Hello,

We sell children's toys through our own web shop and want a tabletop talking robot for ages three and up. It is a small white and mint figure that plays stories, answers a child's spoken questions over the home Wi-Fi and shows by lit eyes that it is awake. It has no screen. The child must be able to ask, skip forwards or back and change the loudness on the robot itself. We expect to sell 100,000 a year.

Parcels get thrown, and one return eats the profit of several sales. The robot must fit in 130 x 130 x 220 mm, weigh under 300 g, not rattle when the box is shaken, and survive falls of 850 mm onto a hard floor. It should stand on a 10 degree slope. Anything a child can grip must hold the 90 N pull of EN 71-1, and the controls must take a hard press of 45 N. The battery must be out of reach without a tool. It is for indoor use and need not be waterproof.

We need 4 hours of play per charge and a full charge within 10 hours. If it arrives flat, it must play as soon as it is plugged in, standing up. We pack our stock 5 V lead with a micro-USB B plug (nose 6.9 x 1.8 mm). Extra stories come on microSD cards, 15 x 11 x 1 mm, which parents change. It must hear a child, and be heard, at 2 m.

The factory cost should stay under 6 euros. The maker is an ordinary toy factory: pad printing, spraying, plastic and rubber moulding, metal stamping, turning, foam cutting, sewing and board assembly, with the usual catalogue suppliers.

Kind regards

**Design reasoning**

**A figure that stands still**

The brief asks for a voice, a face and a few controls. It doesn't ask for movement. A turning head or waving arms would need motors, gears and joints that hold 90 N, and each is a cost against 6 euros and a possible return. So arms, feet and neck are fixed, and only the keys and the power switch move.

That leaves the shell. I could mould a head and a body and join them at the neck, but both are hollow and round, so each needs two halves anyway: four shells, and a joint at the narrowest place. Two shells, front and rear, do it all. The parting runs through ears, arms and feet, and each half leaves a plain two-plate mould without slides. The widest line of each form lies 0.5 mm past the parting, so the rim has draft. At 100,000 a year, injection moulding in ABS is the obvious process.

The wall is 2 mm. At that, I estimate the two shells at about 136 g and the robot at 250 g. A 3 mm wall would add some 50 g and leave nothing under the 300 g limit.

The head is 110 mm wide and the antenna's tip stands at 200 mm. A head that size overhangs the feet, so the heavy cell goes low. The robot stands on two treads, 49 mm long and 53.2 mm apart over their outer edges. With the centre of mass about 80 mm up, it tips fore and aft at atan(24.5 / 80) = 17 degrees.

**Finding room for voice and power**

Being heard at 2 m asks for a real speaker, and I take a 40 mm square one of 3 W. In the belly it would fill the back, where the sockets must go. The rear of the head has room for its 20 mm depth. It fires through 61 holes, with a 2 mm foam ring squeezed to 1.4 mm so that its back wave stays inside.

The microphone sits behind three 1 mm holes under the face. It now shares the head with the speaker, which is the price of this layout. A silicone sleeve seals the capsule to its own duct.

I allow 1.5 W on average, so 4 hours needs 6 Wh. A round 18650 cell is cheap, but with its protection board it is about 67 mm long and 18 mm thick. Laid across the belly, its end corners lie √(33.5² + 9²) = 34.7 mm from the axis, and the room's radius is about 34.5 mm at its widest. A flat pouch cell of 52 x 34 x 10 mm fits and gives 2 Ah x 3.7 V = 7.4 Wh. It lies in a smooth tray on two strips of stretch-release foam tape, with 0.8 mm free at each end, 1.3 mm above to swell in and foam on both long edges.

Charging at 0.3 A takes 2 / 0.3 = 6.7 hours, a little more with the taper at the end. USB feeds the toy directly whenever it is plugged in, and the charger serves only the cell. So a flat robot plays at once, if the supply is strong enough.

Sockets under the feet would be hidden, but then it couldn't be used standing while plugged in. They go in a sunk panel in the lower back, 41 x 17 mm, large enough for a fingertip. The USB socket's mouth lies only 0.55 mm behind the panel's face, so the plug goes nearly fully home. The card's window is 11.6 x 1.3 mm and lies 0.2 mm from its socket, so a card can't slip into the robot.

The port board slides into grooved rails without screws. The grooves leave it at least 0.2 mm of play, which could tick. Crush ribs are no sure cure, since a 1.6 mm board may come 0.16 mm thicker or thinner, so a dab of hot melt at each rail's mouth holds it. Two slotted jaws beside the USB socket take a plug's leverage, and two ribs of the front shell take its push.

**Keys for a three-year-old, and for a fist**

Ask, forwards, back, louder, softer: five keys, one in the middle and four round it. Each works a 6 x 6 mm tactile switch of 1.6 N on an upright main board. A one-piece rubber mat would save parts, but it can't protect the switches. With the stop only 0.2 mm ahead of the switch's end, rubber would squash past it under 45 N.

So the keys are ABS caps with two legs each. A key at rest holds its switch in by 0.1 mm, to stop it rattling. It clicks at 0.4 mm, and at 0.7 mm its legs land on the board. Both that 0.1 mm and the 0.2 mm before the switch's end still need a sum of tolerances. If one leg takes the whole 45 N, its drafted tip of 2.9 x 1.0 mm sees about 16 MPa, well within ABS.

From there the load goes to four board screws on a 24.6 mm square. The up key's legs stand 8.9 mm above the middle, so the upper pair takes 45 x 21.2 / 24.6 = 39 N. If one leg carries it all, 7.1 mm to one side, the nearer screw gets 39 x 19.4 / 24.6 = 31 N. Over about 3.7 mm of full thread that is 1 MPa of shear. The Wi-Fi module, not yet in the model, has its place up in the neck, outside the square, where the board bends least.

Each outer key has a notch that clears only the pin of its own window. The five can't be mixed up on the line.

**Face, ears and antenna under 90 N**

The face is a dark pane with lit eyes. A clear pane with a printed mask would work, but it means a registered print on a doubly curved back and a separate lens behind. I mould smoked polycarbonate over one milky lens for both eyes. They fuse into one face with no ink and no gap. Four pegs pass through the shell and are heat-staked inside. A pull at the pane's far end puts about 90 x 44 / 35 = 113 N on one peg of 2.2 mm, or 30 MPa, about half of what polycarbonate yields at.

Glue or clips could hold the ears and antenna. Instead, each has a flange that the two shells close round, so no pull rests on glue and there is nothing to snap. The ears are ABS and bear on flats, so they can't spin. Along their axis they have at least 0.2 mm of play, and could tick if the flats didn't grip. So a dab of hot melt joins each ear's flange to the rear shell from inside, while that lies open. It only stops the play; the flange takes the pull. A hard antenna would be a spike on top of a toy and would break in a fall, so it is solid silicone. At 90 N its 8.4 mm neck sees 90 / 55.4 = 1.6 MPa.

**Closing it**

The front shell lies face down. The face is staked, and the lamps, microphone, keys and main board go in from behind. The rear shell takes speaker, cell, port board, ears and antenna. Then the halves lie side by side to be plugged together and tried. For that, the speaker pair is 170 mm long and the link between the boards 160 mm; both loop up into the head as it closes. The leads to the head run through the open neck, and the microphone pair keeps to the chin, away from the aerial.

The front bosses enter the rear tubes 3 mm before closure, ahead of the 1.2 mm lip, so the halves find each other. Six screws close the shell from behind. All 14 screws are the same 2.6 x 8 mm. For service, the six come out and the leads unplug. On plain foam tape the cell would have to be pried off, and prying at a soft pouch can pierce it and start a fire. So its two strips have bare tabs that reach 13 mm out of the tray, 6 mm past the cell's edge. Pulled straight forward, with a hand on the cell, each strip stretches and lets go. Its hold in a fall and its clean release have to be tested.

**Against the brief**

- Size: met, 113.6 mm over the ears x 109 x 200 mm, within 130 x 130 x 220 mm.
- Mass: met on my estimate of 250 g; to be weighed.
- 10 degree slope: met at about 17 degrees, or 14 should the speaker draw the weight 5 mm back, if the centre of mass proves right.
- 90 N pull: to be tested. The visor's pegs carry it in plain tension, but may also bend. The ears' stresses are low, but their flanges bend too. The antenna's silicone stretches, and its flange could creep through the hole.
- 45 N press: met by calculation for legs and screws; the board's bending and a press on the power switch's lever are to be tested.
- Falls of 850 mm: to be tested.
- No rattle: to be tested. Keys and antenna are held by their fit, the ears and the port board by hot melt. Whether the dabs still hold after falls has to be tried.
- Battery behind a tool: met, six screws.
- Play time: met with a new cell if the average stays at 1.5 W, 7.4 / 1.5 = 4.9 hours; the real draw is to be measured. Worn to 80%, the cell gives 3.9 hours, less what the 3.3 V regulator can't use, so the draw must come down or the cell grow.
- Charge within 10 hours: met, about 7 hours. It is slow, and I accept that.
- Plays when flat, standing and plugged in: the rear panel allows it, but the power circuit is so far only a list of rails and has to be drawn and tried. The supply must give 0.7 A and short peaks of up to 1.4 A (1.1 A for the toy and 0.3 A for the cell). A weak 0.5 A port falls short even on average, so the charger must give way to the toy and the toy's peaks be held down, or the buyer must say which supply parents will use.
- Lead and card: met on sizes, with a standard socket of 6.9 x 1.85 mm for the 6.9 x 1.8 mm nose and a window of 11.6 x 1.3 mm for the 11 x 1 mm card.
- Hearing and being heard at 2 m: to be tested, above all the echo from speaker to microphone.
- Answers over Wi-Fi: not shown; the module's program has still to be written.
- Indoor use: met; the seam has no gasket.
- 6 euros: not costed; quotes for all parts and the assembly must come before the moulds. No motors, two shells without slides, trapped trim and one screw size serve it.

design.py (build123d, millimetres) builds the pieces and their assembly, and ends with product, the parts list, where each made piece names the folder of its shop programs. Its other words: bodies: what moves as one, the first standing still; joins: how the copies of a body hold; joints: a tree, each at 0 in the pose drawn; holds_by: the pair that keeps a setting, or hand, or load; stops: copies that meet at the end of a range; followers: pushed along until they touch; cables: drawn only; order: each copy with the way it comes from, and how far; show: about six seconds of the product at work; yearly: how many are made in a year; spec: the ratings, loads, sizes and flows of such a product. Part 1 of 2:

FILE: design.py
"""Tabletop talking robot for children: two moulded half shells round a speaker, a cell and two boards."""
import math
from functools import cache

from build123d import *


BASE = (Align.CENTER, Align.CENTER, Align.MIN)
FRONT, REAR = -1, 1  # the way that each half shell faces, along y

# ---- The figure. Contours are (radius, height) from the bottom up.
WALL = 2
DRAFT = 0.5  # of bosses and ribs
SHUT_OFF = 5  # the lean of faces where a mould's halves shut on each other
LEAD_IN = 0.4  # on what enters as the pieces go together
PAST = 0.5  # each form's widest line lies this far behind the parting, so that the rim has draft
HEAD_Z = 119
HEAD = ((0, -48.5), (17, -47.2), (34, -40.6), (47, -27), (55, 0), (46, 26.8), (25, 43.5), (0, 49.3))
TORSO = ((0, 1.4), (12, 1.8), (22, 4), (29.3, 8.6), (34.2, 15.8), (36.4, 27), (34.5, 45), (30, 60), (23.8, 73), (17, 86))
ARM = ((0, -15.5), (7.8, -11.2), (11.2, 0), (10, 16), (7, 31), (4.8, 42))
HAND_X, HAND_Z, ARM_LEAN = 36, 45.5, 22.5
FOOT = ((14, 0), (17.2, 1.5), (18.5, 6.5), (15.5, 15.3), (9, 20.6), (0, 22.5))
FOOT_X, FOOT_R, FOOT_L = 24.3, 18.5, 34.5  # the foot's middle, half width and half length
SOLE_Z = 0.4  # the drafted sole lies this far above its level tread
TREAD_X, TREAD_W, TREAD_L = 26, 1.2, 24.5
SHOULDER_Z = 79  # torso and arms end here, inside the head
ARM_BLEND, FOOT_BLEND = 1.5, 1.2

# ---- Seam and shell screws
LIP_OUT, LIP_H, LIP_PLAY, LIP_LEAD = 1.1, 1.2, 0.2, 0.3  # the lip's outer face from the skin, its height, play and lead-in
SCREW_D, SCREW_L, SCREW_HEAD_D, SCREW_HEAD_H = 2.6, 8, 4.9, 2.16  # pan-head screw for plastics
PILOT_D, CLEAR_D, BOSS_D, RIB_T = 2.1, 2.9, 5.4, 1.1
SHELL_POSTS = ((27, 152, 50), (31, 87.5, -45), (32, 10.5, 0))  # x, z and the way of the tie rib
SHELL_SCREWS = [(s * x, z) for x, z, _ in SHELL_POSTS for s in (-1, 1)]
MEET_Y, SPIGOT_L = -9, 3  # where boss and tube meet, and how far the boss enters the tube to pilot the lip
TUBE_D, WELL_D, TUBE_FLOOR = 8.2, 5.6, 2

# ---- Ears and antenna
EAR_X, EAR_R, EAR_H = 53.7, 15.6, 3
COLLAR_R, COLLAR_FOOT_R, COLLAR_FOOT_X = 16.4, 19.6, 48
EAR_HOLE_R, EAR_SEAT_R, EAR_SEAT_X, EAR_FLANGE_T, EAR_WALL = 13, 15.8, 51.7, 1.5, 1.5
EAR_FLAT, EAR_RAMP = 12.4, 1.5  # the two flats on its neck, from its axis, and the length of its groove's lead-in
SEAT_PLAY = 0.1  # on each side
EAR_GROOVE = EAR_X - EAR_SEAT_X + 2 * SEAT_PLAY
CROWN_Z, CROWN_R, CROWN_FOOT_R, CROWN_FOOT_Z = 170, 6, 9.5, 167
ANTENNA = ((5.4, 0), (6, 4.5), (7, 9), (9, 14.7), (10, 20.5), (8.7, 26), (5.2, 29), (0, 30))
ANTENNA_HOLE_R, ANTENNA_SEAT_R, ANTENNA_SEAT_Z, ANTENNA_FLANGE_T = 4.3, 7.4, 166.6, 4.5

# ---- Visor, eyes and microphone; heights from the head's middle, but the microphone's from the floor
VISOR = ((0, 22.2), (15, 22.3), (26, 22.8), (33, 22.8), (38.8, 21.2), (42.6, 17.4), (44, 12), (43, 6.5), (40.2, 2.8), (35, -0.2), (27, -3.3), (14, -6.3), (0, -7.5))
VISOR_T, VISOR_PLAY, VISOR_RIM_R = 1.3, 0.15, 0.9
VISOR_FLOOR = 3.5  # from the skin to the back of the wall behind the visor's recess
PEGS = ((-35, 11, -32), (35, 11, -32), (0, 18, -45), (0, -3, -49))  # x, z and the y of the face that each is staked on
PEG_D, PEG_HOLE_D, PEG_HEAD_D, PEG_HEAD_H = 2.2, 2.4, 3.8, 1.1
EYE_X, EYE_Z, EYE_R, PUPIL_R, EYE_SLIT = 17.5, 9.1, 8.3, 5.8, 1.8
GLINTS = ((-2, 2.5, 3.4), (2, -3.1, 2.4))  # x, z and diameter of the small windows in each pupil
LENS_R, LENS_T, LENS_STRAP, LENS_PLAY = 9.5, 1.1, 6, 0.2  # a disc behind each eye, and the strap that joins the two
LENS_FLAT = 0.7  # a flat at the bottom of each disc sinks the gate's stub
CUP = ((4.5, -33), (8.7, -41), (9.1, -60))  # the lamp cup's inside, radius and y; its mouth is 1 wider than the ring that it lights
CUP_WALL, LED_D, LED_HOLE_D, LED_Y = 2, 5, 5.1, -31.4
LED_PITCH, LED_LEG = 2.54, 4  # its legs, as cropped
MIC_Z, MIC_HOLE_D, MIC_HOLE_R = 96, 1, 1.25
MIC_SEAT_Y, MIC_POCKET_D, MIC_TUBE_D, MIC_DUCT_D = -43, 8, 10.6, 4.6
SLEEVE_L, SLEEVE_LIP, SLEEVE_GRIP = 4.2, 1.2, 0.2
SLEEVE_BEAD, SLEEVE_HOOK = 0.1, 0.3  # the ring that bites in the pocket, and the rim behind the capsule

# ---- Key pad
PAD_Z, PAD_R, PAD_RISE = 55.5, 15.1, 0.6
KEY_OUT_R, KEY_IN_R, KEY_CENTRE_R, KEY_GAP, KEY_CORNER_R = 13.9, 6.4, 4.9, 1.5, 0.75
KEY_PITCH = 10.1
KEYS = {"centre": None, "right": 0, "up": 90, "left": 180, "down": 270}  # each key's way from the pad's middle; left and right as the child sees them
KEY_PLAY, KEY_WALL, KEY_FLANGE_W, KEY_FLANGE_T, KEY_REACH = 0.2, 1.1, 0.9, 1, 22
KEY_EDGE_R = 0.3
KEY_POCKET_R, KEY_FLOOR_R = 1, 0.5  # the corners of a key's pockets, at their mouth and round their floor
KEY_DRAFT = 0.7  # of the keys and their guides
GUIDE_Y, GUIDE_D = -17.9, 30.8  # the back of the keys' guide
KEY_BACK_Y = GUIDE_Y + KEY_FLANGE_T
KEY_PRELOAD, KEY_STROKE = 0.1, 0.7  # a key at rest holds its switch's soft stem in this far; its stroke until its legs land on the board
KEY_LEG_W, KEY_LEG_R = 3, 11.3  # each leg's width, and an outer key's from the pad's middle
KEY_PIN_D, KEY_PIN_R, KEY_PIN_H = 1.1, 5.8, 1.8  # two pins that keep the centre key from turning
KEY_CODES = {"right": -24, "up": -8, "left": 8, "down": 24}  # each outer key clears only its own window's pin, this many degrees off its middle

# ---- Boards. The main board stands behind the keys; its x runs to the robot's right, its y up from the pad's middle.
BOARD_T = 1.6
MAIN_Y = -12  # its front face
MAIN_OUTLINE = ((22.6, -26), (22.6, 0), (17, 15), (14.5, 18), (14.5, 36.6))
MAIN_HOLES = [(s * 12.3, t * 12.3) for t in (1, -1) for s in (-1, 1)]  # all round the key pad, beside the keys' legs
MODULE_AT = (0, 30)  # the Wi-Fi module stands in the neck, clear of the keys' load
MAIN_SOCKETS = {"mic": (-14, 3.5, 0), "eyes": (-4.5, -4.5, 0), "speaker": (15.5, -4.5, 0), "link": (5, 3.5, 0)}  # x, y, turn
PORT_Z = 37.9  # the port board's underside
PORT_OUTLINE = ((27, -1.8), (27, 1.6), (23, 1.6), (23, 21), (19.9, 25.9))  # its rear edge bears on the port panel
PORT_SOCKETS = {"link": (-5, 3, 180), "cell": (15.5, 2.5, 0)}
USB_AT, CARD_AT, POWER_AT, LAMP_AT = (-3.2, 23.1), (12, 17.55), (-14.2, 23.3), (3.2, 24)
BOARD_PLAY, BOARD_END_PLAY = 0.2, 0.1  # of the port board in its grooves, and fore and aft
RAIL_Y, RAIL_GRIP = 2.1, 1.5  # where the grooves begin, and how far they reach over the board
JAW_X, JAW_L, THIN_RIB_T = 4.9, 3, 0.9  # a slotted rib on each side of the USB socket
PORT_STOP_X, PORT_STOP_H = 25, 10  # the front shell's ribs that take a plug's push
PANEL_Y, PANEL_T, PANEL_W, PANEL_H, PANEL_R = 27.1, 1.2, 41, 17, 7.5  # the sunk port panel, high enough for a fingertip and thin so that a USB plug goes right home
PANEL_WALL = 1.6  # round it
USB_WINDOW, CARD_WINDOW, POWER_WINDOW, LAMP_D = (8.1, 3.1), (11.6, 1.3), (5, 2.5), 1.2
DIMPLE_R, DIMPLE_DEEP = 10, 0.6  # lets a fingertip push the card to its latch
USB_W, USB_H, USB_L, USB_NOSE, USB_PLUG = 7.5, 2.5, 5, 3.45, (6.9, 1.85)  # micro-USB B receptacle
CARD_W, CARD_L, CARD_H, CARD_SLOT = 13.85, 15.95, 1.7, (11.2, 1)  # microSD socket for a card of 15 x 11 x 1
CARD_OFF, CARD_NOSE = 0.4, 8.15  # its slot's middle and its mouth, from its origin
PANEL_Z = PORT_Z + BOARD_T + CARD_H / 2
PICO = dict(pitch=1.25, ends=3, deep=3.7, high=4.7, mated=5.7, off=-0.75)  # Molex PicoBlade
PH = dict(pitch=2, ends=3.9, deep=4.5, high=6, mated=8, off=1.75)  # JST PH
PLUG_GRIP = 0.06

# ---- Speaker and cell
SPEAKER_Y, SPEAKER_FLANGE_T, SPEAKER_RING_H = 36.5, 0.8, 2  # the flange's back; flange and card ring above it
GASKET_IN_R, GASKET_OUT_R, GASKET_T, GASKET_SQUEEZE = 17.2, 20.2, 2, 0.6
BAFFLE_IN_R, BAFFLE_OUT_R = 18, 19.3
GRILLE_D, GRILLE_PITCH, GRILLE_RINGS = 2.4, 3.8, 4
CELL_L, CELL_W, CELL_T, GUARD_L = 52, 34, 10, 4  # pouch cell 103450 as sold, over the taped protection board at its end
CELL_Z = 17  # its underside; it lies flat and crosswise, low in the belly
BAY_Y, BAY_WALL, BAY_LIP = -10, 1, 6  # the bay's mouth, its wall and the width of its two top lips
BAY_PLAY, BAY_SWELL = 0.8, 1.3  # at each end of the cell, and above it
CELL_TAPE, CELL_TAPE_AT = (18, 36, 1), (10.5, -5)  # two stretch-release strips under the cell, and their middles; their bare tabs reach out ahead of the bay
CELL_PAD, CELL_PAD_R, CELL_PAD_SQUEEZE = (36, 6, 2), 1, 0.3  # foam on each long edge: length, height and free thickness; corner radius
WIRE_D, LINK_D = 1, 0.8

# ---- Catalogue sizes of the bought units
SPEAKER_W, SPEAKER_DEEP, SPEAKER_BOWL_R, SPEAKER_BOWL_H = 40, 18, 17, 8
SPEAKER_PITCH, SPEAKER_HOLE_D, SPEAKER_TAG_X, SPEAKER_TAG_Y = 33, 3.2, 3, -17
MAGNET_D, MAGNET_BORE, MAGNET_T, MAGNET_PLATE_T = 22, 12, 6, 2
MIC_D, MIC_H, MIC_CLOTH_D, MIC_PORT_D = 6, 2.7, 4.4, 0.8
MIC_PITCH, MIC_PAD_D, MIC_SKIN = 2.2, 1.3, 0.2
TACT_W, TACT_H, TACT_BODY_H, TACT_BUTTON_D = 6, 5, 3.5, 3.5
TACT_SPAN, TACT_PITCH, TACT_LEG_W = 9, 4.5, 0.7
TACT_CLICK, TACT_TRAVEL = 0.5, 1  # it closes at the first; its silicone stem gives on to the second
SLIDE_BODY, SLIDE_LEVER, SLIDE_MID, SLIDE_TRAVEL = (8.6, 4.4, 4.5), (2, 1.5, 4), 2.2, 2
SLIDE_PINS, SLIDE_PEGS = [(-2, 0), (0, 0), (2, 0)], [(-4.1, 0), (4.1, 0)]


# ---------------------------------------------------------------- forms that several pieces share

def contour(points, inset):
    """The face between a contour and its axis, set in by inset."""
    spots = [Vector(p) for p in points]
    closed = spots[-1].X == 0
    curve = Edge.make_spline(spots, [Vector(1, 0), Vector(-1, 0) if closed else (spots[-1] - spots[-2]).normalized()], scale=False)
    steps = [k / 16 for k in range(17)]
    with BuildSketch() as section:
        with BuildLine():
            edge = add(Edge.make_spline([curve @ t + Vector(0, 0, inset).cross(curve % t) for t in steps], [(curve % t) * curve.length for t in (0, 1)], parameters=steps, scale=False)).edge()
            top, bottom = edge @ 1, edge @ 0
            Polyline(top, *([] if closed else [(0, top.Y)]), *([(0, bottom.Y)] if spots[0].X else []), bottom)
        make_face()
    return section.face()


@cache
def turned(points, inset=0):
    """A contour revolved about z."""
    with BuildPart() as form:
        with BuildSketch(Plane.YZ):
            add(contour(points, inset))
        revolve(axis=Axis.Z)
    return form.part


def head(inset, z=0):
    """The head, with its middle at height z."""
    return Pos(0, PAST, z) * turned(HEAD, inset)


def torso(inset, z=0):
    """The torso, with the floor at height z."""
    return Pos(0, PAST, z) * turned(TORSO, inset)


def foot(inset):
    with BuildPart() as form:
        add(turned(FOOT, inset))
        scale(by=(1, (FOOT_L - inset) / (FOOT_R - inset), 1), about=(0, 0, 0))
    return form.part


@cache
def figure(inset):
    """The front half of head, torso, arms and feet: the skin at inset 0, the room at inset WALL."""
    with BuildPart() as half:
        add(torso(inset))
        with Locations(*[Location((s * HAND_X, PAST, HAND_Z), (0, -s * ARM_LEAN, 0)) for s in (-1, 1)]):
            add(turned(ARM, inset))
        with Locations(*[Location((s * FOOT_X, PAST, SOLE_Z), (-DRAFT, 0, 0)) for s in (-1, 1)]):
            add(foot(inset))
        split(bisect_by=Plane.XZ)
        split(bisect_by=Plane.XY.offset(SHOULDER_Z), keep=Keep.BOTTOM)
        if not inset:
            for low, high, radius in ((CELL_Z, SHOULDER_Z - 1, ARM_BLEND), (0, CELL_Z, FOOT_BLEND)):
                belly = half.faces().filter_by(GeomType.REVOLUTION).sort_by(SortBy.AREA)[-1]
                fillet([e for e in belly.edges() if (e @ 0.5).Y < -1 and low < (e @ 0.5).Z < high], radius)
        add(head(inset, HEAD_Z))
        split(bisect_by=Plane.XZ)
    return half.part


@cache
def skin():
    """The front half of the figure with the collars of ears and antenna, and the treads under the soles."""
    with BuildPart() as collars:
        with BuildSketch(Plane.XY.offset(HEAD_Z)) as ear:
            Polygon((COLLAR_FOOT_X, 0), (EAR_X, 0), (EAR_X, COLLAR_R), (COLLAR_FOOT_X, COLLAR_FOOT_R), align=None)
            fillet(ear.vertices().group_by(Axis.X)[-1].sort_by(Axis.Y)[-1], 1)
            mirror(about=Plane.YZ)
        revolve(axis=Axis((0, 0, HEAD_Z), (1, 0, 0)))
        with BuildSketch(Plane.YZ):
            with BuildLine():
                Polyline((CROWN_R, CROWN_Z), (0, CROWN_Z), (0, CROWN_FOOT_Z), (CROWN_FOOT_R, CROWN_FOOT_Z))
                RadiusArc((CROWN_FOOT_R, CROWN_FOOT_Z), (CROWN_R, CROWN_Z), 6)
            make_face()
        revolve(axis=Axis.Z)
        with BuildSketch():
            with Locations((-TREAD_X, 0), (TREAD_X, 0)):
                SlotOverall(2 * TREAD_L, TREAD_W, rotation=90)
        extrude(amount=WALL)
        split(bisect_by=Plane.XZ)
    with BuildPart() as half:
        add(figure(0))
        add(collars.part)
    return half.part


def facing(side, half):
    """A front half, turned to face that way."""
    return half if side == FRONT else half.rotate(Axis.Z, 180)


def across(y, way=FRONT):
    """The upright plane at y that looks along way; its y is the height."""
    return Plane((0, y, 0), x_dir=(-way, 0, 0), z_dir=(0, way, 0))


def posts(spots, d, tip, root, draft=DRAFT):
    """Round posts along y at spots (x, z): d across at the tip, and wider toward the root by their draft."""
    length = abs(root - tip)
    with BuildPart() as row:
        with Locations(*[Location((x, tip, z), (math.copysign(90, tip - root), 0, 0)) for x, z in spots]):
            if draft:
                Cone(d / 2, d / 2 + length * math.tan(math.radians(draft)), length, align=BASE)
            else:
                Cylinder(d / 2, length, align=BASE)
    return row.part


def bosses(spots, tip, root):
    """Screw bosses, each with a lead-in and a pilot hole that is cored down to the wall."""
    way = math.copysign(1, root - tip)
    with BuildPart() as row:
        add(posts(spots, BOSS_D, tip, root))
        add(posts(spots, PILOT_D + 0.05, tip, root, -DRAFT), mode=Mode.SUBTRACT)
        add(posts(spots, PILOT_D - 0.1, tip + way * 0.6, tip, 35), mode=Mode.SUBTRACT)
    return row.part


def tie_ribs(side, tip):
    """A rib from each screw post out to the wall."""
    with BuildPart() as ties:
        with BuildSketch(across(tip, side)):
            with Locations(*[Location((s * x, z), 90 - s * (90 - turn)) for x, z, turn in SHELL_POSTS for s in (-1, 1)]):
                with Locations((BOSS_D / 2 - 0.6, 0)):
                    Rectangle(10, RIB_T, align=(Align.MIN, Align.CENTER))
        extrude(amount=30, taper=-DRAFT)
    return ties.part


def ribs(side, tip, *sections):
    """Drafted ribs from y = tip out to the wall of that half. Each section is (x0, x1, z0, z1), and stands on both sides of the middle."""
    with BuildPart() as row:
        for x0, x1, z0, z1 in sections:
            with BuildSketch(across(tip, side)):
                with Locations(*[(x, (z0 + z1) / 2) for x in sorted({-(x0 + x1) / 2, (x0 + x1) / 2})]):
                    Rectangle(x1 - x0, z1 - z0)
            extrude(amount=max(TORSO)[0] - side * tip, taper=-DRAFT)
    return row.part


def cell_stop(side):
    """A level rib behind the foam on one long edge of the cell."""
    middle = CELL_Z + CELL_T / 2
    return ribs(side, side * (CELL_W / 2 + CELL_PAD[2] - CELL_PAD_SQUEEZE), (-CELL_PAD[0] / 2, CELL_PAD[0] / 2, middle - THIN_RIB_T / 2, middle + THIN_RIB_T / 2))


@cache
def seam_outline(inset):
    """The figure's outline on the parting, set in by inset."""
    with BuildSketch() as outline:
        for points, places in ((HEAD, [Location((0, HEAD_Z))]), (TORSO, [Location()]),
                               (ARM, [Location((s * HAND_X, HAND_Z), s * ARM_LEAN) for s in (-1, 1)]),
                               (FOOT, [Location((s * FOOT_X, SOLE_Z)) for s in (-1, 1)])):
            with BuildSketch(mode=Mode.PRIVATE) as whole:
                add(contour(points, inset))
                mirror(about=Plane.YZ)
            with Locations(*places):
                add(whole.sketch)
    return outline.sketch


def seam_step(inset, gap):
    """That outline, interrupted at the ears and the antenna."""
    with BuildSketch() as band:
        add(seam_outline(inset))
        with Locations((-EAR_X, HEAD_Z), (EAR_X, HEAD_Z)):
            Rectangle(20, 2 * (EAR_SEAT_R + gap), mode=Mode.SUBTRACT)
        with Locations((0, CROWN_Z)):
            Rectangle(2 * (ANTENNA_SEAT_R + gap), 20, mode=Mode.SUBTRACT)
    return band.sketch


@cache
def seam_notches():
    """The front halves of the stepped holes that trap the ears and the antenna, each with a lead-in on both edges."""
    inner, outer, top = COLLAR_FOOT_X - 3, EAR_X + EAR_H, CROWN_Z + EAR_H
    seat = EAR_SEAT_X + EAR_SEAT_R * math.tan(math.radians(DRAFT))
    with BuildPart() as seats:  # for the ears' flanges, with draft
        with BuildSketch(Plane.XY.offset(HEAD_Z)):
            Polygon((inner, 0), (outer, 0), (outer, EAR_SEAT_R), (inner, EAR_SEAT_R), align=None)
            mirror(about=Plane.YZ)
        revolve(axis=Axis((0, 0, HEAD_Z), (1, 0, 0)))
        with BuildSketch(across(0)):
            Rectangle(2 * seat, top, align=(Align.CENTER, Align.MIN))
        extrude(amount=2 * EAR_R, taper=DRAFT, mode=Mode.INTERSECT)
    with BuildPart() as notches:
        with BuildSketch(Plane.XY.offset(HEAD_Z)):
            Polygon((inner, 0), (outer, 0), (outer, EAR_HOLE_R + LEAD_IN), (EAR_X, EAR_HOLE_R + LEAD_IN), (EAR_X - LEAD_IN, EAR_HOLE_R), (seat + LEAD_IN, EAR_HOLE_R),
                    (seat - LEAD_IN, EAR_HOLE_R + 2 * LEAD_IN), (inner, EAR_HOLE_R + 2 * LEAD_IN), align=None)
            mirror(about=Plane.YZ)
        revolve(axis=Axis((0, 0, HEAD_Z), (1, 0, 0)))
        with Locations(*[(s * (EAR_SEAT_X + outer) / 2, -EAR_FLAT, HEAD_Z) for s in (-1, 1)]):  # the flat that bears on the ear's neck
            Box(outer - EAR_SEAT_X, EAR_H, 2 * EAR_R, align=(Align.CENTER, Align.MAX, Align.CENTER), mode=Mode.SUBTRACT)
        add(seats.part)
        with BuildSketch(Plane.YZ):
            low, wide = ANTENNA_SEAT_Z - ANTENNA_FLANGE_T, ANTENNA_HOLE_R + LEAD_IN
            Polygon((0, low), (ANTENNA_SEAT_R, low), (ANTENNA_SEAT_R, ANTENNA_SEAT_Z), (wide, ANTENNA_SEAT_Z), (ANTENNA_HOLE_R, ANTENNA_SEAT_Z + LEAD_IN),
                    (ANTENNA_HOLE_R, CROWN_Z - LEAD_IN), (wide, CROWN_Z), (wide, top), (0, top), align=None)
        revolve(axis=Axis.Z)
        with BuildSketch(across(0)):  # their ends lean, outside the skin
            Rectangle(2 * (outer - 1), top - 1, align=(Align.CENTER, Align.MIN))
        extrude(amount=2 * EAR_R, taper=SHUT_OFF, mode=Mode.INTERSECT)
    return notches.part


def visor_points(grow, count, z):
    """Points at even steps round the visor's outline, grown by grow."""
    curve = Edge.make_spline([Vector(p) for p in (*VISOR, *[(-x, h) for x, h in VISOR[-2:0:-1]])], periodic=True)
    return [curve @ (k / count) + Vector(0, 0, grow).cross(curve % (k / count)) + Vector(0, z) for k in range(count)]


@cache
def visor_prism(grow, z=0):
    """The visor's outline drawn toward the head's middle, so that its edge stands square to the skin."""
    wide, high = max(HEAD)[0], HEAD[-1][1]
    rays = [Vector(p.X, PAST - wide * math.sqrt(1 - (p.X / wide) ** 2 - (p.Y / high) ** 2), p.Y) for p in visor_points(grow, 36, 0)]
    with BuildPart() as prism:
        for y in (-22, -58):
            with BuildSketch(across(y)):
                with BuildLine():
                    Spline([(ray.X * y / ray.Y, ray.Z * y / ray.Y + z) for ray in rays], periodic=True)
                make_face()
        loft(ruled=True)
    return prism.part


def eye_windows():
    """The two arcs and the two small windows of each eye, drawn along y."""
    with BuildPart() as windows:
        with BuildSketch(across(-40)):
            with Locations((-EYE_X, EYE_Z), (EYE_X, EYE_Z)):
                Circle(EYE_R)
                Circle(PUPIL_R, mode=Mode.SUBTRACT)
                Rectangle(3 * EYE_R, EYE_SLIT, mode=Mode.SUBTRACT)
                for u, v, d in GLINTS:
                    with Locations((u, v)):
                        Circle(d / 2)
        extrude(amount=20)
    return windows.part


def lens_prism(grow, z=0):
    """The lens's outline, drawn along y; grown, it is the lens's seat, which has no flats."""
    with BuildPart() as prism:
        with BuildSketch(across(-39)):
            with Locations((0, z + EYE_Z)):
                Rectangle(2 * EYE_X, LENS_STRAP + 2 * grow)
                with GridLocations(2 * EYE_X, 0, 2, 1):
                    Circle(LENS_R + grow)
        extrude(amount=20)
        if not grow:
            split(bisect_by=Plane.XY.offset(z + EYE_Z - LENS_R + LENS_FLAT))
    return prism.part


def lamp_cups(wall):
    """The two cups that hold the LEDs well behind the eyes: their inside, or with wall their outside."""
    back = LED_Y if wall else CUP[0][1]
    with BuildPart() as cup:
        with BuildSketch():
            Polygon((0, back), (0, CUP[-1][1]), *[(r + wall, y) for r, y in CUP[:0:-1]], (CUP[0][0] + wall / 2, back), align=None)
        revolve(axis=Axis.Y)
    return [Pos(s * EYE_X, 0, HEAD_Z + EYE_Z) * cup.part for s in (-1, 1)]


def key_outline(name, grow, rounded=True):
    """A key's outline at its back, about the pad's middle."""
    with BuildSketch() as outline:
        if KEYS[name] is None:
            Circle(KEY_CENTRE_R + grow)
        else:
            Circle(KEY_OUT_R + grow)
            Circle(KEY_IN_R - grow, mode=Mode.SUBTRACT)
            with Locations(Location(((KEY_GAP / 2 - grow) * math.sqrt(2), 0), -45)):
                Rectangle(PAD_R, PAD_R, align=Align.MIN, mode=Mode.INTERSECT)
            if rounded:
                fillet(outline.vertices(), KEY_CORNER_R + grow)
    return outline.sketch.rotate(Axis.Z, KEYS[name] or 0)


def key_prism(name, grow, y, z=0):
    """That outline drawn forward from y, with draft."""
    with BuildPart() as prism:
        with BuildSketch(across(y)):
            with Locations((0, z)):
                add(key_outline(name, grow))
        extrude(amount=KEY_REACH, taper=KEY_DRAFT)
    return prism.part


def key_pins(name, z=0):
    """The pins behind the guide that this key's flange is notched for."""
    radius, turns = (KEY_PIN_R, (45, 135)) if KEYS[name] is None else (KEY_OUT_R + KEY_FLANGE_W, (KEYS[name] + KEY_CODES[name],))
    return [(radius * math.cos(math.radians(a)), z + radius * math.sin(math.radians(a))) for a in turns]


def key_feet(name):
    """Where a key's two legs stand, about the pad's middle; each continues a wall of the key."""
    if KEYS[name] is None:
        return [Pos(0, s * (KEY_CENTRE_R - KEY_WALL / 2 - 0.1)) for s in (-1, 1)]
    return [Rot(0, 0, KEYS[name] + s * 45) * Pos(KEY_LEG_R, -s * (KEY_GAP + KEY_WALL) / 2) for s in (-1, 1)]


def key_spot(name):
    """Where a key's switch lies: x, and the height over the pad's middle."""
    return (0, 0) if KEYS[name] is None else (KEY_PITCH * math.cos(math.radians(KEYS[name])), KEY_PITCH * math.sin(math.radians(KEYS[name])))


# ---------------------------------------------------------------- front shell

@cache
def front_skin():
    """The outside, with the raised key pad and the recess for the visor."""
    with BuildPart() as pad:
        add(posts([(0, PAD_Z)], 2 * PAD_R, GUIDE_Y - KEY_REACH, GUIDE_Y + KEY_FLANGE_T))
        add(torso(-PAD_RISE), mode=Mode.INTERSECT)
        fillet(pad.faces().filter_by(GeomType.REVOLUTION)[0].edges(), PAD_RISE - 0.15)
    with BuildPart() as recess:
        add(visor_prism(VISOR_PLAY, HEAD_Z))
        add(head(VISOR_T, HEAD_Z), mode=Mode.SUBTRACT)
    with BuildPart() as outside:
        add(skin())
        add(pad.part)
        add(recess.part, mode=Mode.SUBTRACT)
        face = outside.faces().filter_by(GeomType.REVOLUTION).sort_by(SortBy.AREA)[-1]
        fillet(face.inner_wires()[0].edges(), VISOR_RIM_R)
    return outside.part


@cache
def key_windows():
    return [key_prism(name, KEY_PLAY, KEY_BACK_Y, PAD_Z) for name in KEYS]


@cache
def front_room():
    """The hollow, less all that stands in it."""
    with BuildPart() as floor:  # behind the visor
        with BuildSketch(across(-22)):
            with BuildLine():
                rim = visor_points(WALL, 28, HEAD_Z)
                for k in range(0, len(rim), 2):
                    ThreePointArc(rim[k - 2], rim[k - 1], rim[k])
            make_face()
        extrude(amount=40, dir=(0, -1, 0))
        add(head(VISOR_FLOOR, HEAD_Z), mode=Mode.SUBTRACT)
    with BuildPart() as pocket:  # for the microphone in its sleeve
        add(posts([(0, MIC_Z)], MIC_TUBE_D, MIC_SEAT_Y + SLEEVE_L, -55))
        add(posts([(0, MIC_Z)], MIC_POCKET_D, MIC_SEAT_Y, MIC_SEAT_Y + SLEEVE_L, 0), mode=Mode.SUBTRACT)
        add(posts([(0, MIC_Z)], MIC_POCKET_D, MIC_SEAT_Y + SLEEVE_L - 0.4, MIC_SEAT_Y + SLEEVE_L, 35), mode=Mode.SUBTRACT)
        add(posts([(0, MIC_Z)], MIC_DUCT_D, -55, MIC_SEAT_Y), mode=Mode.SUBTRACT)
    with BuildPart() as room:
        add(figure(WALL))
        add(seam_notches())
        add(floor.part, mode=Mode.SUBTRACT)
        add([*lamp_cups(CUP_WALL), pocket.part, *[posts([(x, HEAD_Z + z)], BOSS_D, y, y - 12) for x, z, y in PEGS]], mode=Mode.SUBTRACT)
        add([posts([(0, PAD_Z)], GUIDE_D, GUIDE_Y, GUIDE_Y - KEY_REACH), tie_ribs(FRONT, MEET_Y - SPIGOT_L - 1)], mode=Mode.SUBTRACT)
        port_stop = (PORT_STOP_X - RIB_T / 2, PORT_STOP_X + RIB_T / 2, PORT_Z + (BOARD_T - PORT_STOP_H) / 2, PORT_Z + (BOARD_T + PORT_STOP_H) / 2)
        add([cell_stop(FRONT), ribs(FRONT, PORT_OUTLINE[0][1] - BOARD_END_PLAY, port_stop)], mode=Mode.SUBTRACT)
        add([bosses(SHELL_SCREWS, MEET_Y, -40), bosses([(u, PAD_Z + v) for u, v in MAIN_HOLES], MAIN_Y, -36)], mode=Mode.SUBTRACT)
        add(key_windows())
        add(posts([pin for name in KEYS for pin in key_pins(name, PAD_Z)], KEY_PIN_D, GUIDE_Y + KEY_PIN_H, GUIDE_Y, 0), mode=Mode.SUBTRACT)
    return room.part


@cache
def front_openings():
    """Lamp cups, the seat of the eye lens, peg holes and microphone holes: all formed from outside."""
    eyes = [(s * EYE_X, HEAD_Z + EYE_Z) for s in (-1, 1)]
    with BuildPart() as openings:
        add(lens_prism(LENS_PLAY, HEAD_Z))
        add(head(VISOR_T + LENS_T, HEAD_Z), mode=Mode.SUBTRACT)
        add(lamp_cups(0))
        add(posts(eyes, LED_HOLE_D, LED_Y + 1, CUP[0][1] - 1, 0))
        add([posts([(x, HEAD_Z + z)], PEG_HOLE_D, y + 1, y - 12) for x, z, y in PEGS])
        add(posts([(MIC_HOLE_R * math.sin(math.radians(a)), MIC_Z + MIC_HOLE_R * math.cos(math.radians(a))) for a in (0, 120, 240)], MIC_HOLE_D, MIC_SEAT_Y - 1.5, -52))
    return openings.part


@cache
def lip():
    with BuildPart() as tongue:
        with BuildSketch(across(0, REAR)):
            add(seam_step(LIP_OUT, 2.5))
        extrude(amount=LIP_H)
        chamfer(tongue.faces().sort_by(Axis.Y)[-1].edges().filter_by(GeomType.LINE, reverse=True), LIP_LEAD)
        extrude(figure(WALL).faces().filter_by(Plane.XZ)[0], amount=LIP_H, dir=(0, 1, 0), mode=Mode.SUBTRACT)
    return tongue.part


def make_front_shell():
    with BuildPart() as shell:
        add(front_skin())
        add(front_room(), mode=Mode.SUBTRACT)
        add(front_openings(), mode=Mode.SUBTRACT)
        add(lip())
    return shell.part


# ---------------------------------------------------------------- rear shell

def speaker_holes():
    return [(s * SPEAKER_PITCH / 2, HEAD_Z + t * SPEAKER_PITCH / 2) for s in (-1, 1) for t in (-1, 1)]


def panel_prism(grow, y):
    """The sunk port panel, drawn backward from y with draft."""
    with BuildPart() as prism:
        with BuildSketch(across(y, REAR)):
            with Locations((0, PANEL_Z)):
                RectangleRounded(PANEL_W + 2 * grow, PANEL_H + 2 * grow, PANEL_R + grow)
        extrude(amount=12, taper=-3)
    return prism.part


@cache
def cell_bay():
    """A smooth tray with a wall at each end of the cell. It stands out past the parting, so the cell lies in it before the shells close."""
    end, floor = CELL_L / 2 + BAY_PLAY, CELL_Z - CELL_TAPE[2]
    with BuildPart() as bay:
        add(ribs(REAR, BAY_Y, (-end - BAY_WALL / 2, end + BAY_WALL / 2, floor - BAY_WALL, floor), (end, end + BAY_WALL, floor - BAY_WALL, CELL_Z + CELL_T + BAY_SWELL + BAY_WALL)))
        with BuildSketch(across(BAY_Y + LEAD_IN)):  # lead-in
            with Locations((0, floor)):
                Rectangle(2 * end - 0.2, 2 * CELL_T, align=(Align.CENTER, Align.MIN))
        extrude(amount=LEAD_IN, taper=-45, mode=Mode.SUBTRACT)
    return bay.part


def board_slot(mouth, end, half_width):
    """The room for the port board's edge, from y = mouth back to end, with a lead-in."""
    low, high = PORT_Z, PORT_Z + BOARD_T + BOARD_PLAY
    draft, ramp = (end - mouth) * math.tan(math.radians(DRAFT)), mouth + 2 * LEAD_IN
    with BuildPart() as slot:
        with BuildSketch(Plane.YZ):
            Polygon((mouth, low - draft - LEAD_IN), (ramp, low - draft), (end, low), (end, high), (ramp, high + draft), (mouth, high + draft + LEAD_IN), align=None)
        extrude(amount=half_width, both=True)
        with BuildSketch(Plane.XY.offset(PORT_Z)):
            Polygon(*both_sides([(half_width, mouth), (half_width - draft, end)]), align=None)
        extrude(amount=2 * BOARD_T, both=True, mode=Mode.INTERSECT)
    return slot.part


def port_rails():
    """The bay's top lips, and on each a grooved rail for one side of the port board."""
    end, roof, edge = CELL_L / 2 + BAY_PLAY, CELL_Z + CELL_T + BAY_SWELL, PORT_OUTLINE[2][0]
    web, low, high = edge + 2 * BOARD_PLAY, PORT_Z - BOARD_PLAY, PORT_Z + BOARD_T + 2 * BOARD_PLAY
    with BuildPart() as rails:
        add(ribs(REAR, RAIL_Y, (end - BAY_LIP, end + BAY_WALL / 2, roof, roof + BAY_WALL - 0.1), (web, web + RIB_T, roof + BAY_WALL / 2, high + RIB_T),
                 *[(edge - RAIL_GRIP, web + RIB_T / 2, z, z + RIB_T) for z in (low - RIB_T, high)]))
        add(board_slot(RAIL_Y, PORT_OUTLINE[3][1], web), mode=Mode.SUBTRACT)
    return rails.part


def port_jaws():
    """Two slotted ribs behind the panel hold the board's rear edge beside the USB socket, so that a plug's leverage misses the solder."""
    back = PANEL_Y - PANEL_T
    with BuildPart() as jaws:
        with BuildSketch(across(back - JAW_L, REAR)):
            with Locations(*[(-USB_AT[0] + s * JAW_X, PANEL_Z) for s in (-1, 1)]):
                Rectangle(THIN_RIB_T, PANEL_H + PANEL_WALL)
        extrude(amount=JAW_L, taper=-DRAFT)
        add(board_slot(back - JAW_L, back, PANEL_W), mode=Mode.SUBTRACT)
    return jaws.part


@cache
def rear_room():
    """The hollow with the rebate for the lip, less all that stands in it."""
    baffle_y = SPEAKER_Y + SPEAKER_RING_H + GASKET_T - GASKET_SQUEEZE
    with BuildPart() as baffle:  # the wall round the grille that the gasket seals on
        add(posts([(0, HEAD_Z)], 2 * BAFFLE_OUT_R, baffle_y, 56, 2 * DRAFT))
        add(posts([(0, HEAD_Z)], 2 * BAFFLE_IN_R, baffle_y, 56, -2 * DRAFT), mode=Mode.SUBTRACT)
    with BuildPart() as room:
        add(facing(REAR, figure(WALL)))
        add(panel_prism(PANEL_WALL, PANEL_Y - PANEL_T), mode=Mode.SUBTRACT)
        belly = room.faces().filter_by(GeomType.REVOLUTION).filter_by(lambda face: face.inner_wires())[0]
        fillet([e for e in belly.inner_wires()[0].edges() if (e @ 0.5).Y > PANEL_Y - PANEL_T + 0.1], WALL / 2)  # the root of the panel's wall, which takes a plug's push
        add(facing(REAR, seam_notches()))
        with BuildSketch(across(0, REAR)):
            add(seam_step(LIP_OUT - LIP_PLAY, 2))
        extrude(amount=LIP_H + LIP_PLAY)
        add([baffle.part, tie_ribs(REAR, RAIL_Y)], mode=Mode.SUBTRACT)
        for feature in (cell_bay(), cell_stop(REAR), port_rails(), port_jaws()):
            add(feature, mode=Mode.SUBTRACT)
        add([screw_tubes(), bosses(speaker_holes(), SPEAKER_Y + SPEAKER_FLANGE_T, 56)], mode=Mode.SUBTRACT)
    return room.part


@cache
def screw_tubes():
    """The tubes that lead the shell screws in; each ends in a socket with a lead-in for a boss of the front shell."""
    mouth, socket_d = MEET_Y - SPIGOT_L, BOSS_D + 2 * LIP_PLAY
    with BuildPart() as tubes:
        add(posts(SHELL_SCREWS, TUBE_D, mouth, 42))
        add(posts(SHELL_SCREWS, socket_d, MEET_Y, mouth), mode=Mode.SUBTRACT)
        add(posts(SHELL_SCREWS, socket_d, mouth + 2 * LEAD_IN, mouth, 30), mode=Mode.SUBTRACT)
    return tubes.part


@cache
def past_parting():
    """The ends of the screw tubes and of the cell's bay, which reach into the front shell."""
    with BuildPart() as ends:
        add([screw_tubes(), cell_bay()])
        split(bisect_by=Plane.XZ)
    return ends.part


@cache
def rear_openings():
    """Screw wells, grille, port panel and its windows: all formed from outside."""
    top, card = PORT_Z + BOARD_T, (CARD_AT[0] + CARD_OFF, PANEL_Z)
    grille = [(0, HEAD_Z)] + [(k * GRILLE_PITCH * math.cos(a * math.pi / (3 * k)), HEAD_Z + k * GRILLE_PITCH * math.sin(a * math.pi / (3 * k))) for k in range(1, GRILLE_RINGS + 1) for a in range(6 * k)]
    with BuildPart() as openings:
        add(panel_prism(0, PANEL_Y))
        with BuildSketch(across(PANEL_Y + 1)):
            for spot, size in (((USB_AT[0], top + USB_H / 2), USB_WINDOW), (card, CARD_WINDOW), ((POWER_AT[0], top + SLIDE_MID), POWER_WINDOW)):
                with Locations(spot):
                    RectangleRounded(*size, 0.3)
            with Locations((LAMP_AT[0], PANEL_Z)):
                Circle(LAMP_D / 2)
        extrude(amount=PANEL_T + 1.2, taper=DRAFT)
        with BuildSketch(across(PANEL_Y - 2 * LEAD_IN, REAR)):  # the card's lead-in
            with Locations((-card[0], card[1])):
                RectangleRounded(*CARD_WINDOW, 0.3)
        extrude(amount=2 * LEAD_IN + 0.1, taper=-40)
        with Locations((card[0], PANEL_Y - DIMPLE_DEEP + DIMPLE_R, card[1])):
            Sphere(DIMPLE_R, arc_size2=-60, rotation=(-90, 0, 0), align=None)
        add(posts(SHELL_SCREWS, WELL_D, MEET_Y + TUBE_FLOOR, 42))
        add(posts(SHELL_SCREWS, CLEAR_D, MEET_Y - 1, MEET_Y + TUBE_FLOOR, 0))
        add(posts(grille, GRILLE_D, 48, 57, 1))
    return openings.part


def make_rear_shell():
    with BuildPart() as shell:
        add(facing(REAR, skin()))
        add(rear_room(), mode=Mode.SUBTRACT)
        add(past_parting())
        add(rear_openings(), mode=Mode.SUBTRACT)
    return shell.part


# ---------------------------------------------------------------- face, ears, antenna and keys

def visor_pegs(staked):
    """Four pegs with the heads that a hot tool gives them inside the shell, or as moulded."""
    proud = 0 if staked else PEG_HEAD_H * (PEG_HEAD_D / PEG_D) ** 2
    with BuildPart() as pegs:
        for x, z, y in PEGS:
            add(posts([(x, z)], PEG_D - 2 * proud * math.tan(math.radians(DRAFT)), y + proud, y - 12))
        add(head(VISOR_T / 2), mode=Mode.INTERSECT)
        if staked:
            add([posts([(x, z)], PEG_HEAD_D, y + PEG_HEAD_H, y, 0) for x, z, y in PEGS])
    return pegs.part


def make_visor(staked=True):
    """A dark smoked pane about the head's middle. The pupils glow dark blue through it."""
    with BuildPart() as visor:
        add(visor_prism(0))
        add(head(0), mode=Mode.INTERSECT)
        add(head(VISOR_T), mode=Mode.SUBTRACT)
        add(eye_windows(), mode=Mode.SUBTRACT)
        add(visor_pegs(staked))
    return visor.part


@cache
def lens_dome():
    """The lens of both eyes before it is hollowed, about the head's middle: a plate behind the visor, and the rings and glints that come up to its face."""
    with BuildPart() as lands:
        add(eye_windows())
        add(head(0), mode=Mode.INTERSECT)
    with BuildPart() as dome:
        add(lens_prism(0))
        add(head(VISOR_T), mode=Mode.INTERSECT)
        add(lands.part)
    return dome.part


def make_eye_lens():
    with BuildPart() as lens:
        add(lens_dome())
        add(head(VISOR_T + LENS_T), mode=Mode.SUBTRACT)
    return lens.part


def make_ear():
    """A shallow dome on z = 0, with a flared groove below it that the shells close into. They bear on two flats of its neck, so it can't turn."""
    neck, flange = EAR_HOLE_R - SEAT_PLAY, EAR_SEAT_R - 2 * SEAT_PLAY
    seat = -EAR_GROOVE
    back, bore, rim = seat - EAR_FLANGE_T, neck - EAR_WALL, EAR_H * 0.6
    with BuildPart() as ear:
        with BuildSketch(Plane.XZ) as section:
            with BuildLine():
                Polyline((EAR_R - 0.3, rim), (EAR_R, LEAD_IN), (EAR_R - EAR_RAMP, 0), (neck, 0), (neck, seat), (flange - EAR_RAMP, seat), (flange, seat - LEAD_IN),
                         (flange, back), (bore, back), (bore - 0.1, 0.8))
                TangentArc((0, EAR_H - EAR_WALL), (bore - 0.1, 0.8), tangent=(1, 0))
                Line((0, EAR_H - EAR_WALL), (0, EAR_H))
                TangentArc((0, EAR_H), (EAR_R - 0.3, rim), tangent=(1, 0))
            make_face()
            fillet(section.vertices().sort_by_distance((EAR_R, rim))[0], 1.5)
            fillet(section.vertices().sort_by_distance((bore, 0.8))[0], 0.6)
        revolve(axis=Axis.Z)
        with Locations(*[(0, s * (EAR_FLAT + 1), seat) for s in (-1, 1)]):
            Box(EAR_R, 2, EAR_GROOVE, align=BASE, mode=Mode.SUBTRACT)
    return ear.part


def make_antenna():
    """A soft club on z = 0, with a neck and a flange below it that the shells close round. It is solid, so that the flange can't fold and pull through."""
    seat, neck, flange = ANTENNA_SEAT_Z - CROWN_Z, ANTENNA_HOLE_R - SEAT_PLAY, ANTENNA_SEAT_R - 2 * SEAT_PLAY
    with BuildPart() as antenna:
        with BuildSketch(Plane.XZ):
            with BuildLine():
                add(Edge.make_spline([Vector(p) for p in ANTENNA], [Vector(0.1, 1), Vector(-1, 0)], scale=False))
                Polyline(ANTENNA[-1], (0, seat - ANTENNA_FLANGE_T), (flange, seat - ANTENNA_FLANGE_T), (flange, seat - 2 * LEAD_IN), (flange - 2 * LEAD_IN, seat), (neck, seat), (neck, 0), ANTENNA[0])
            make_face()
        revolve(axis=Axis.Z)
    return antenna.part


def key_cap(name):
    """A key before it is hollowed, about the pad's middle: its top follows the chest, its rounded edge leads it into its window, and a notched flange keeps it in."""
    with BuildPart() as cap:
        add(key_prism(name, 0, KEY_BACK_Y))
        add(torso(-PAD_RISE, -PAD_Z), mode=Mode.INTERSECT)
        fillet(cap.faces().filter_by(GeomType.REVOLUTION)[0].edges(), KEY_EDGE_R)
        with BuildSketch(across(KEY_BACK_Y)):
            add(key_outline(name, KEY_FLANGE_W))
            with Locations(*key_pins(name)):
                Circle(KEY_PIN_D / 2 + KEY_PLAY, mode=Mode.SUBTRACT)
            if KEYS[name] is not None:
                Circle(KEY_OUT_R - KEY_WALL / 2, mode=Mode.SUBTRACT)
                with Locations(Location((0, 0), 45)):
                    Rectangle(3 * PAD_R, KEY_GAP + 2, mode=Mode.SUBTRACT)
                    Rectangle(KEY_GAP + 2, 3 * PAD_R, mode=Mode.SUBTRACT)
        extrude(amount=KEY_FLANGE_T)
    return cap.part


def key_legs(name):
    """Two legs that land on the board after the click, and take a hard press off the switch."""
    with BuildPart() as legs:
        with BuildSketch(across(KEY_BACK_Y)):
            with Locations(*key_feet(name)):
                Rectangle(KEY_LEG_W, KEY_WALL)
        extrude(amount=KEY_BACK_Y + KEY_STROKE - MAIN_Y, taper=KEY_DRAFT)
    return legs.part


def key_pockets(name):
    """Two pockets from behind, rounded in every corner; the rib between them presses the switch."""
    with BuildPart() as pockets:
        with BuildSketch(across(KEY_BACK_Y)) as mouths:
            add(key_outline(name, -KEY_WALL, rounded=False))
            Rectangle(3 * PAD_R, KEY_WALL, rotation=KEYS[name] or 0, mode=Mode.SUBTRACT)
            fillet(mouths.vertices(), KEY_POCKET_R)
        extrude(amount=KEY_REACH, taper=KEY_DRAFT)
        add(torso(KEY_WALL + 0.2 - PAD_RISE, -PAD_Z), mode=Mode.INTERSECT)
        fillet(pockets.faces().filter_by(GeomType.REVOLUTION).edges(), KEY_FLOOR_R)
    return pockets.part


def key(name):
    with BuildPart() as cap:
        add(key_cap(name))
        add(key_pockets(name), mode=Mode.SUBTRACT)
        add(key_legs(name))
    return cap.part


def make_centre_key():
    return key("centre")


def make_up_key():
    return key("up")


def make_down_key():
    return key("down")


def make_left_key():
    return key("left")


def make_right_key():
    return key("right")


# ---------------------------------------------------------------- boards and soft pieces

def both_sides(points):
    return [*points, *[(-x, y) for x, y in points[::-1]]]


def make_main_board():
    with BuildPart() as board:
        with BuildSketch() as outline:
            Polygon(*both_sides(MAIN_OUTLINE), align=None)
            fillet(outline.vertices(), 1)
            with Locations(*MAIN_HOLES):
                Circle(CLEAR_D / 2, mode=Mode.SUBTRACT)
        extrude(amount=BOARD_T)
    return board.part


def make_port_board():
    with BuildPart() as board:
        with BuildSketch() as outline:
            Polygon(*both_sides(PORT_OUTLINE), align=None)
            fillet(outline.vertices(), 0.6)
            with Locations(POWER_AT):
                with Locations(*SLIDE_PINS):
                    Circle(0.45, mode=Mode.SUBTRACT)
                with Locations(*SLIDE_PEGS):
                    Circle(0.75, mode=Mode.SUBTRACT)
        extrude(amount=BOARD_T)
    return board.part


def make_mic_sleeve():
    """A cup that grips the capsule and closes behind it, with its lip on z = 0."""
    duct, bore, out = MIC_DUCT_D / 2, (MIC_D - SLEEVE_GRIP) / 2, (MIC_POCKET_D + SLEEVE_GRIP) / 2
    back, middle = SLEEVE_LIP + MIC_H, SLEEVE_L / 2
    with BuildPart() as sleeve:
        with BuildSketch(Plane.XZ):
            with BuildLine():
                Polyline((out, middle + 0.5), (out, SLEEVE_L), (bore - SLEEVE_HOOK, SLEEVE_L), (bore - SLEEVE_HOOK, back), (bore, back), (bore, SLEEVE_LIP),
                         (duct, SLEEVE_LIP), (duct, 0), (out - 0.3, 0), (out, 0.3), (out, middle - 0.5))
                ThreePointArc((out, middle - 0.5), (out + SLEEVE_BEAD, middle), (out, middle + 0.5))
            make_face()
        revolve(axis=Axis.Z)
    return sleeve.part


def make_speaker_gasket():
    with BuildPart() as gasket:
        with BuildSketch():
            Circle(GASKET_OUT_R)
            Circle(GASKET_IN_R, mode=Mode.SUBTRACT)
        extrude(amount=GASKET_T)
    return gasket.part


def foam_strip(length, width, thickness):
    with BuildPart() as strip:
        with BuildSketch():
            RectangleRounded(length, width, CELL_PAD_R)
        extrude(amount=thickness)
    return strip.part


def make_cell_pad():
    return foam_strip(*CELL_PAD)


def make_cell_tape():
    return foam_strip(*CELL_TAPE)


# ---------------------------------------------------------------- bought parts

def make_screw():
    with BuildPart() as screw:
        with BuildSketch(Plane.XZ) as section:
            Polygon((0, -SCREW_L), (0.25, -SCREW_L), (SCREW_D / 2, 0.8 * SCREW_D - SCREW_L), (SCREW_D / 2, 0), (SCREW_HEAD_D / 2, 0), (SCREW_HEAD_D / 2, SCREW_HEAD_H), (0, SCREW_HEAD_H), align=None)
            fillet(section.vertices().sort_by_distance((SCREW_HEAD_D / 2, SCREW_HEAD_H))[0], 0.9)
        revolve(axis=Axis.Z)
        with BuildSketch(Plane.XY.offset(SCREW_HEAD_H)):  # cross recess
            Rectangle(SCREW_D, 0.6)
            Rectangle(0.6, SCREW_D)
        extrude(amount=-1.3, mode=Mode.SUBTRACT)
    return screw.part


def make_led():
    with BuildPart() as led:
        Cylinder(LED_D / 2, 8.6, align=BASE)
        fillet(led.edges().sort_by(Axis.Z)[-1], LED_D / 2 - 0.05)
        Cylinder(2.9, 1, align=BASE)
        with Locations(*[(s * LED_PITCH / 2, 0, -LED_LEG / 2) for s in (-1, 1)]):
            Box(0.5, 0.5, LED_LEG)
    return led.part


def make_cell():
    """The foil pouch on z = 0, with its folded sides along x."""
    with BuildPart() as cell:
        with Locations((-GUARD_L / 2, 0)):
            Box(CELL_L - GUARD_L, CELL_W, CELL_T, align=BASE)
        fillet(cell.edges().filter_by(Axis.X), 0.3 * CELL_T)
        chamfer(cell.faces().sort_by(Axis.X)[0].edges(), 0.4)
    return cell.part

def make_cell_guard():
    """The protection board and thermistor, folded under tape at the cell's end."""
    with BuildPart() as guard:
        with Locations(((CELL_L - GUARD_L) / 2, 0, CELL_T / 2)):
            Box(GUARD_L, CELL_W - 1.5, 0.8 * CELL_T)
        fillet(guard.edges().filter_by(Axis.Y), 1.2)
    return guard.part


def plug_nose(kind, ways, grip=0):
    """The outline of a plug where it enters its socket; the key on one side lets it in one way only."""
    wide, deep = (ways - 1) * kind["pitch"] + kind["ends"] - 1 + grip, kind["deep"] - 1.4 + grip
    with BuildSketch() as nose:
        with Locations((0, kind["off"])):
            Rectangle(wide, deep)
            with Locations((0, deep / 2)):
                Rectangle(1, 0.7)
    return nose.sketch


def socket(kind, ways):
    wide = (ways - 1) * kind["pitch"] + kind["ends"]
    with BuildPart() as header:
        with Locations((0, kind["off"])):
            Box(wide, kind["deep"], kind["high"], align=BASE)
            if kind is PICO:
                Box(wide + 3.4, 2.2, 0.4, align=BASE)  # solder tabs
        with BuildSketch(Plane.XY.offset(1.6)):
            add(plug_nose(kind, ways))
        extrude(amount=kind["high"], mode=Mode.SUBTRACT)
    return header.part


def plug(kind, ways):
    """It stands as it does in its socket, with the board's face at z = 0."""
    with BuildPart() as housing:
        with BuildSketch(Plane.XY.offset(1.6)):
            add(plug_nose(kind, ways, PLUG_GRIP))
        extrude(amount=kind["mated"] - 1.6)
        with Locations((0, kind["off"], kind["high"] + 0.2)):
            Box((ways - 1) * kind["pitch"] + kind["ends"], kind["deep"] - 1, kind["mated"] - kind["high"] - 0.2, align=BASE)  # the rim that fingers pull on
    return housing.part


def make_socket_2():
    return socket(PICO, 2)


def make_socket_4():
    return socket(PICO, 4)


def make_socket_10():
    return socket(PICO, 10)


def make_cell_socket():
    return socket(PH, 3)


def make_plug_2():
    return plug(PICO, 2)


def make_plug_4():
    return plug(PICO, 4)


def make_plug_10():
    return plug(PICO, 10)


def make_cell_plug():
    return plug(PH, 3)


def make_usb_socket():
    """Micro-USB B receptacle, its mouth toward +y."""
    # Its four legs, soldered through the board, are left off
    with BuildPart() as usb:
        for (wide, high), deep, mode in (((USB_W, USB_H), USB_L, Mode.ADD), (USB_PLUG, USB_L - 1, Mode.SUBTRACT)):
            with BuildSketch(across(USB_NOSE)) as mouth:
                with Locations((0, USB_H / 2)):
                    Rectangle(wide, high)
                chamfer(mouth.vertices().group_by(Axis.Y)[0], 0.8)
            extrude(amount=deep, mode=mode)
        with Locations((0, USB_NOSE - USB_L / 2 - 0.3, USB_H / 2 + 0.3)):
            Box(5, USB_L - 1.6, 0.6)  # the tongue
    return usb.part


def make_card_socket():
    """Push-push microSD socket, its mouth toward +y."""
    with BuildPart() as card:
        with Locations((0, CARD_NOSE - CARD_L / 2)):
            Box(CARD_W, CARD_L, CARD_H, align=BASE)
        with Locations((CARD_OFF, 2, CARD_H / 2)):
            Box(CARD_SLOT[0], CARD_L, CARD_SLOT[1], mode=Mode.SUBTRACT)
    return card.part


def make_speaker_frame():
    """Pressed bowl and square flange, with the magnet's two plates and its pole behind."""
    rim, sheet = SPEAKER_BOWL_R, SPEAKER_FLANGE_T
    with BuildPart() as frame:
        with BuildSketch(Plane.XZ):
            Polygon((0, -SPEAKER_BOWL_H), (rim - 0.5, -SPEAKER_BOWL_H), (rim + 0.9, 0), (rim + 0.9, sheet), (rim, sheet), (rim - 1.4, sheet - SPEAKER_BOWL_H), (0, sheet - SPEAKER_BOWL_H), align=None)
        revolve(axis=Axis.Z)
        with Locations((0, 0, -SPEAKER_BOWL_H / 2)), PolarLocations(rim, 4):
            Box(12, 15.5, SPEAKER_BOWL_H / 2, mode=Mode.SUBTRACT)  # windows behind the cone
        with BuildSketch():
            RectangleRounded(SPEAKER_W, SPEAKER_W, (SPEAKER_W - SPEAKER_PITCH) / 2)
            Circle(rim, mode=Mode.SUBTRACT)
            with GridLocations(SPEAKER_PITCH, SPEAKER_PITCH, 2, 2):
                Circle(SPEAKER_HOLE_D / 2, mode=Mode.SUBTRACT)
        extrude(amount=sheet)
        with Locations((0, 0, -SPEAKER_DEEP), (0, 0, -SPEAKER_BOWL_H - MAGNET_PLATE_T)):
            Cylinder(MAGNET_D / 2 - 1, MAGNET_PLATE_T, align=BASE)
        with Locations((0, 0, -SPEAKER_DEEP)):
            Cylinder(MAGNET_BORE / 2 - 2, SPEAKER_DEEP - SPEAKER_BOWL_H, align=BASE)
    return frame.part


def make_speaker_magnet():
    with BuildPart() as magnet:
        with BuildSketch(Plane.XY.offset(MAGNET_PLATE_T - SPEAKER_DEEP)):
            Circle(MAGNET_D / 2)
            Circle(MAGNET_BORE / 2, mode=Mode.SUBTRACT)
        extrude(amount=MAGNET_T)
        chamfer(magnet.edges().filter_by(GeomType.CIRCLE), 0.5)
    return magnet.part


def make_speaker_cone():
    """Edge, half-round roll, cone and dust cap, with the card ring that holds the edge down."""
    rim, cap, deep, roll = SPEAKER_BOWL_R, 5.6, 5.5, 3.2
    front, back = SPEAKER_FLANGE_T + 0.4, SPEAKER_FLANGE_T
    with BuildPart() as cone:
        with BuildSketch(Plane.XZ):
            with BuildLine():
                for z in (back, front):
                    Line((rim + 1.5, z), (rim - 0.5, z))
                    ThreePointArc((rim - 0.5, z), (rim - 0.5 - roll / 2, z + 1.1), (rim - 0.5 - roll, z))
                    Line((rim - 0.5 - roll, z), (cap, z - deep))
                    TangentArc((0, z - deep + 2), (cap, z - deep), tangent=(1, 0))
                Line((rim + 1.5, back), (rim + 1.5, front))
                Line((0, back - deep + 2), (0, front - deep + 2))
            make_face()
        revolve(axis=Axis.Z)
        with BuildSketch(Plane.XY.offset(back)):
            Circle(SPEAKER_W / 2 - 0.5)
            Circle(rim + 0.5, mode=Mode.SUBTRACT)
        extrude(amount=SPEAKER_RING_H - back)
    return cone.part


def make_speaker_terminals():
    """Two tags on a fibre strip under the bowl."""
    with BuildPart() as terminals:
        with Locations((0, SPEAKER_TAG_Y + 1.5, -SPEAKER_BOWL_H - 1)):
            Box(10, 2.8, 1, align=BASE)
        with Locations(*[(s * SPEAKER_TAG_X, SPEAKER_TAG_Y + 1.1, -SPEAKER_BOWL_H - 1.5) for s in (-1, 1)]):
            Box(2.4, 3.6, 0.5, align=BASE)
    return terminals.part


def make_mic_can():
    with BuildPart() as can:
        Cylinder(MIC_D / 2, MIC_H, align=BASE)
        fillet(can.edges().filter_by(GeomType.CIRCLE), 0.15)
        Cylinder(MIC_D / 2 - 3 * MIC_SKIN, MIC_SKIN, align=BASE, mode=Mode.SUBTRACT)  # the edge is rolled over the back
        with Locations((0, 0, MIC_SKIN)):
            Cylinder(MIC_D / 2 - MIC_SKIN, MIC_H - 2 * MIC_SKIN, align=BASE, mode=Mode.SUBTRACT)
            Cylinder(MIC_PORT_D / 2, MIC_H, align=BASE, mode=Mode.SUBTRACT)
    return can.part


def make_mic_cloth():
    with BuildPart() as cloth:
        with Locations((0, 0, MIC_H)):
            Cylinder(MIC_CLOTH_D / 2, MIC_SKIN, align=BASE)
    return cloth.part


def make_mic_back():
    with BuildPart() as back:
        with Locations((0, 0, MIC_SKIN)):
            Cylinder(MIC_D / 2 - MIC_SKIN, 2 * MIC_SKIN, align=BASE)
    return back.part


def make_mic_terminals():
    with BuildPart() as terminals:
        with Locations(*[(s * MIC_PITCH / 2, 0, 0) for s in (-1, 1)]):
            Cylinder(MIC_PAD_D / 2, 2 * MIC_SKIN)
        with Locations((MIC_PITCH / 2, 0, MIC_SKIN)):  # the track that joins ground to the can
            Box(MIC_D / 2 - 3 * MIC_SKIN - MIC_PITCH / 2, MIC_PAD_D / 2, 0.05, align=(Align.MIN, Align.CENTER, Align.MAX))
    return terminals.part
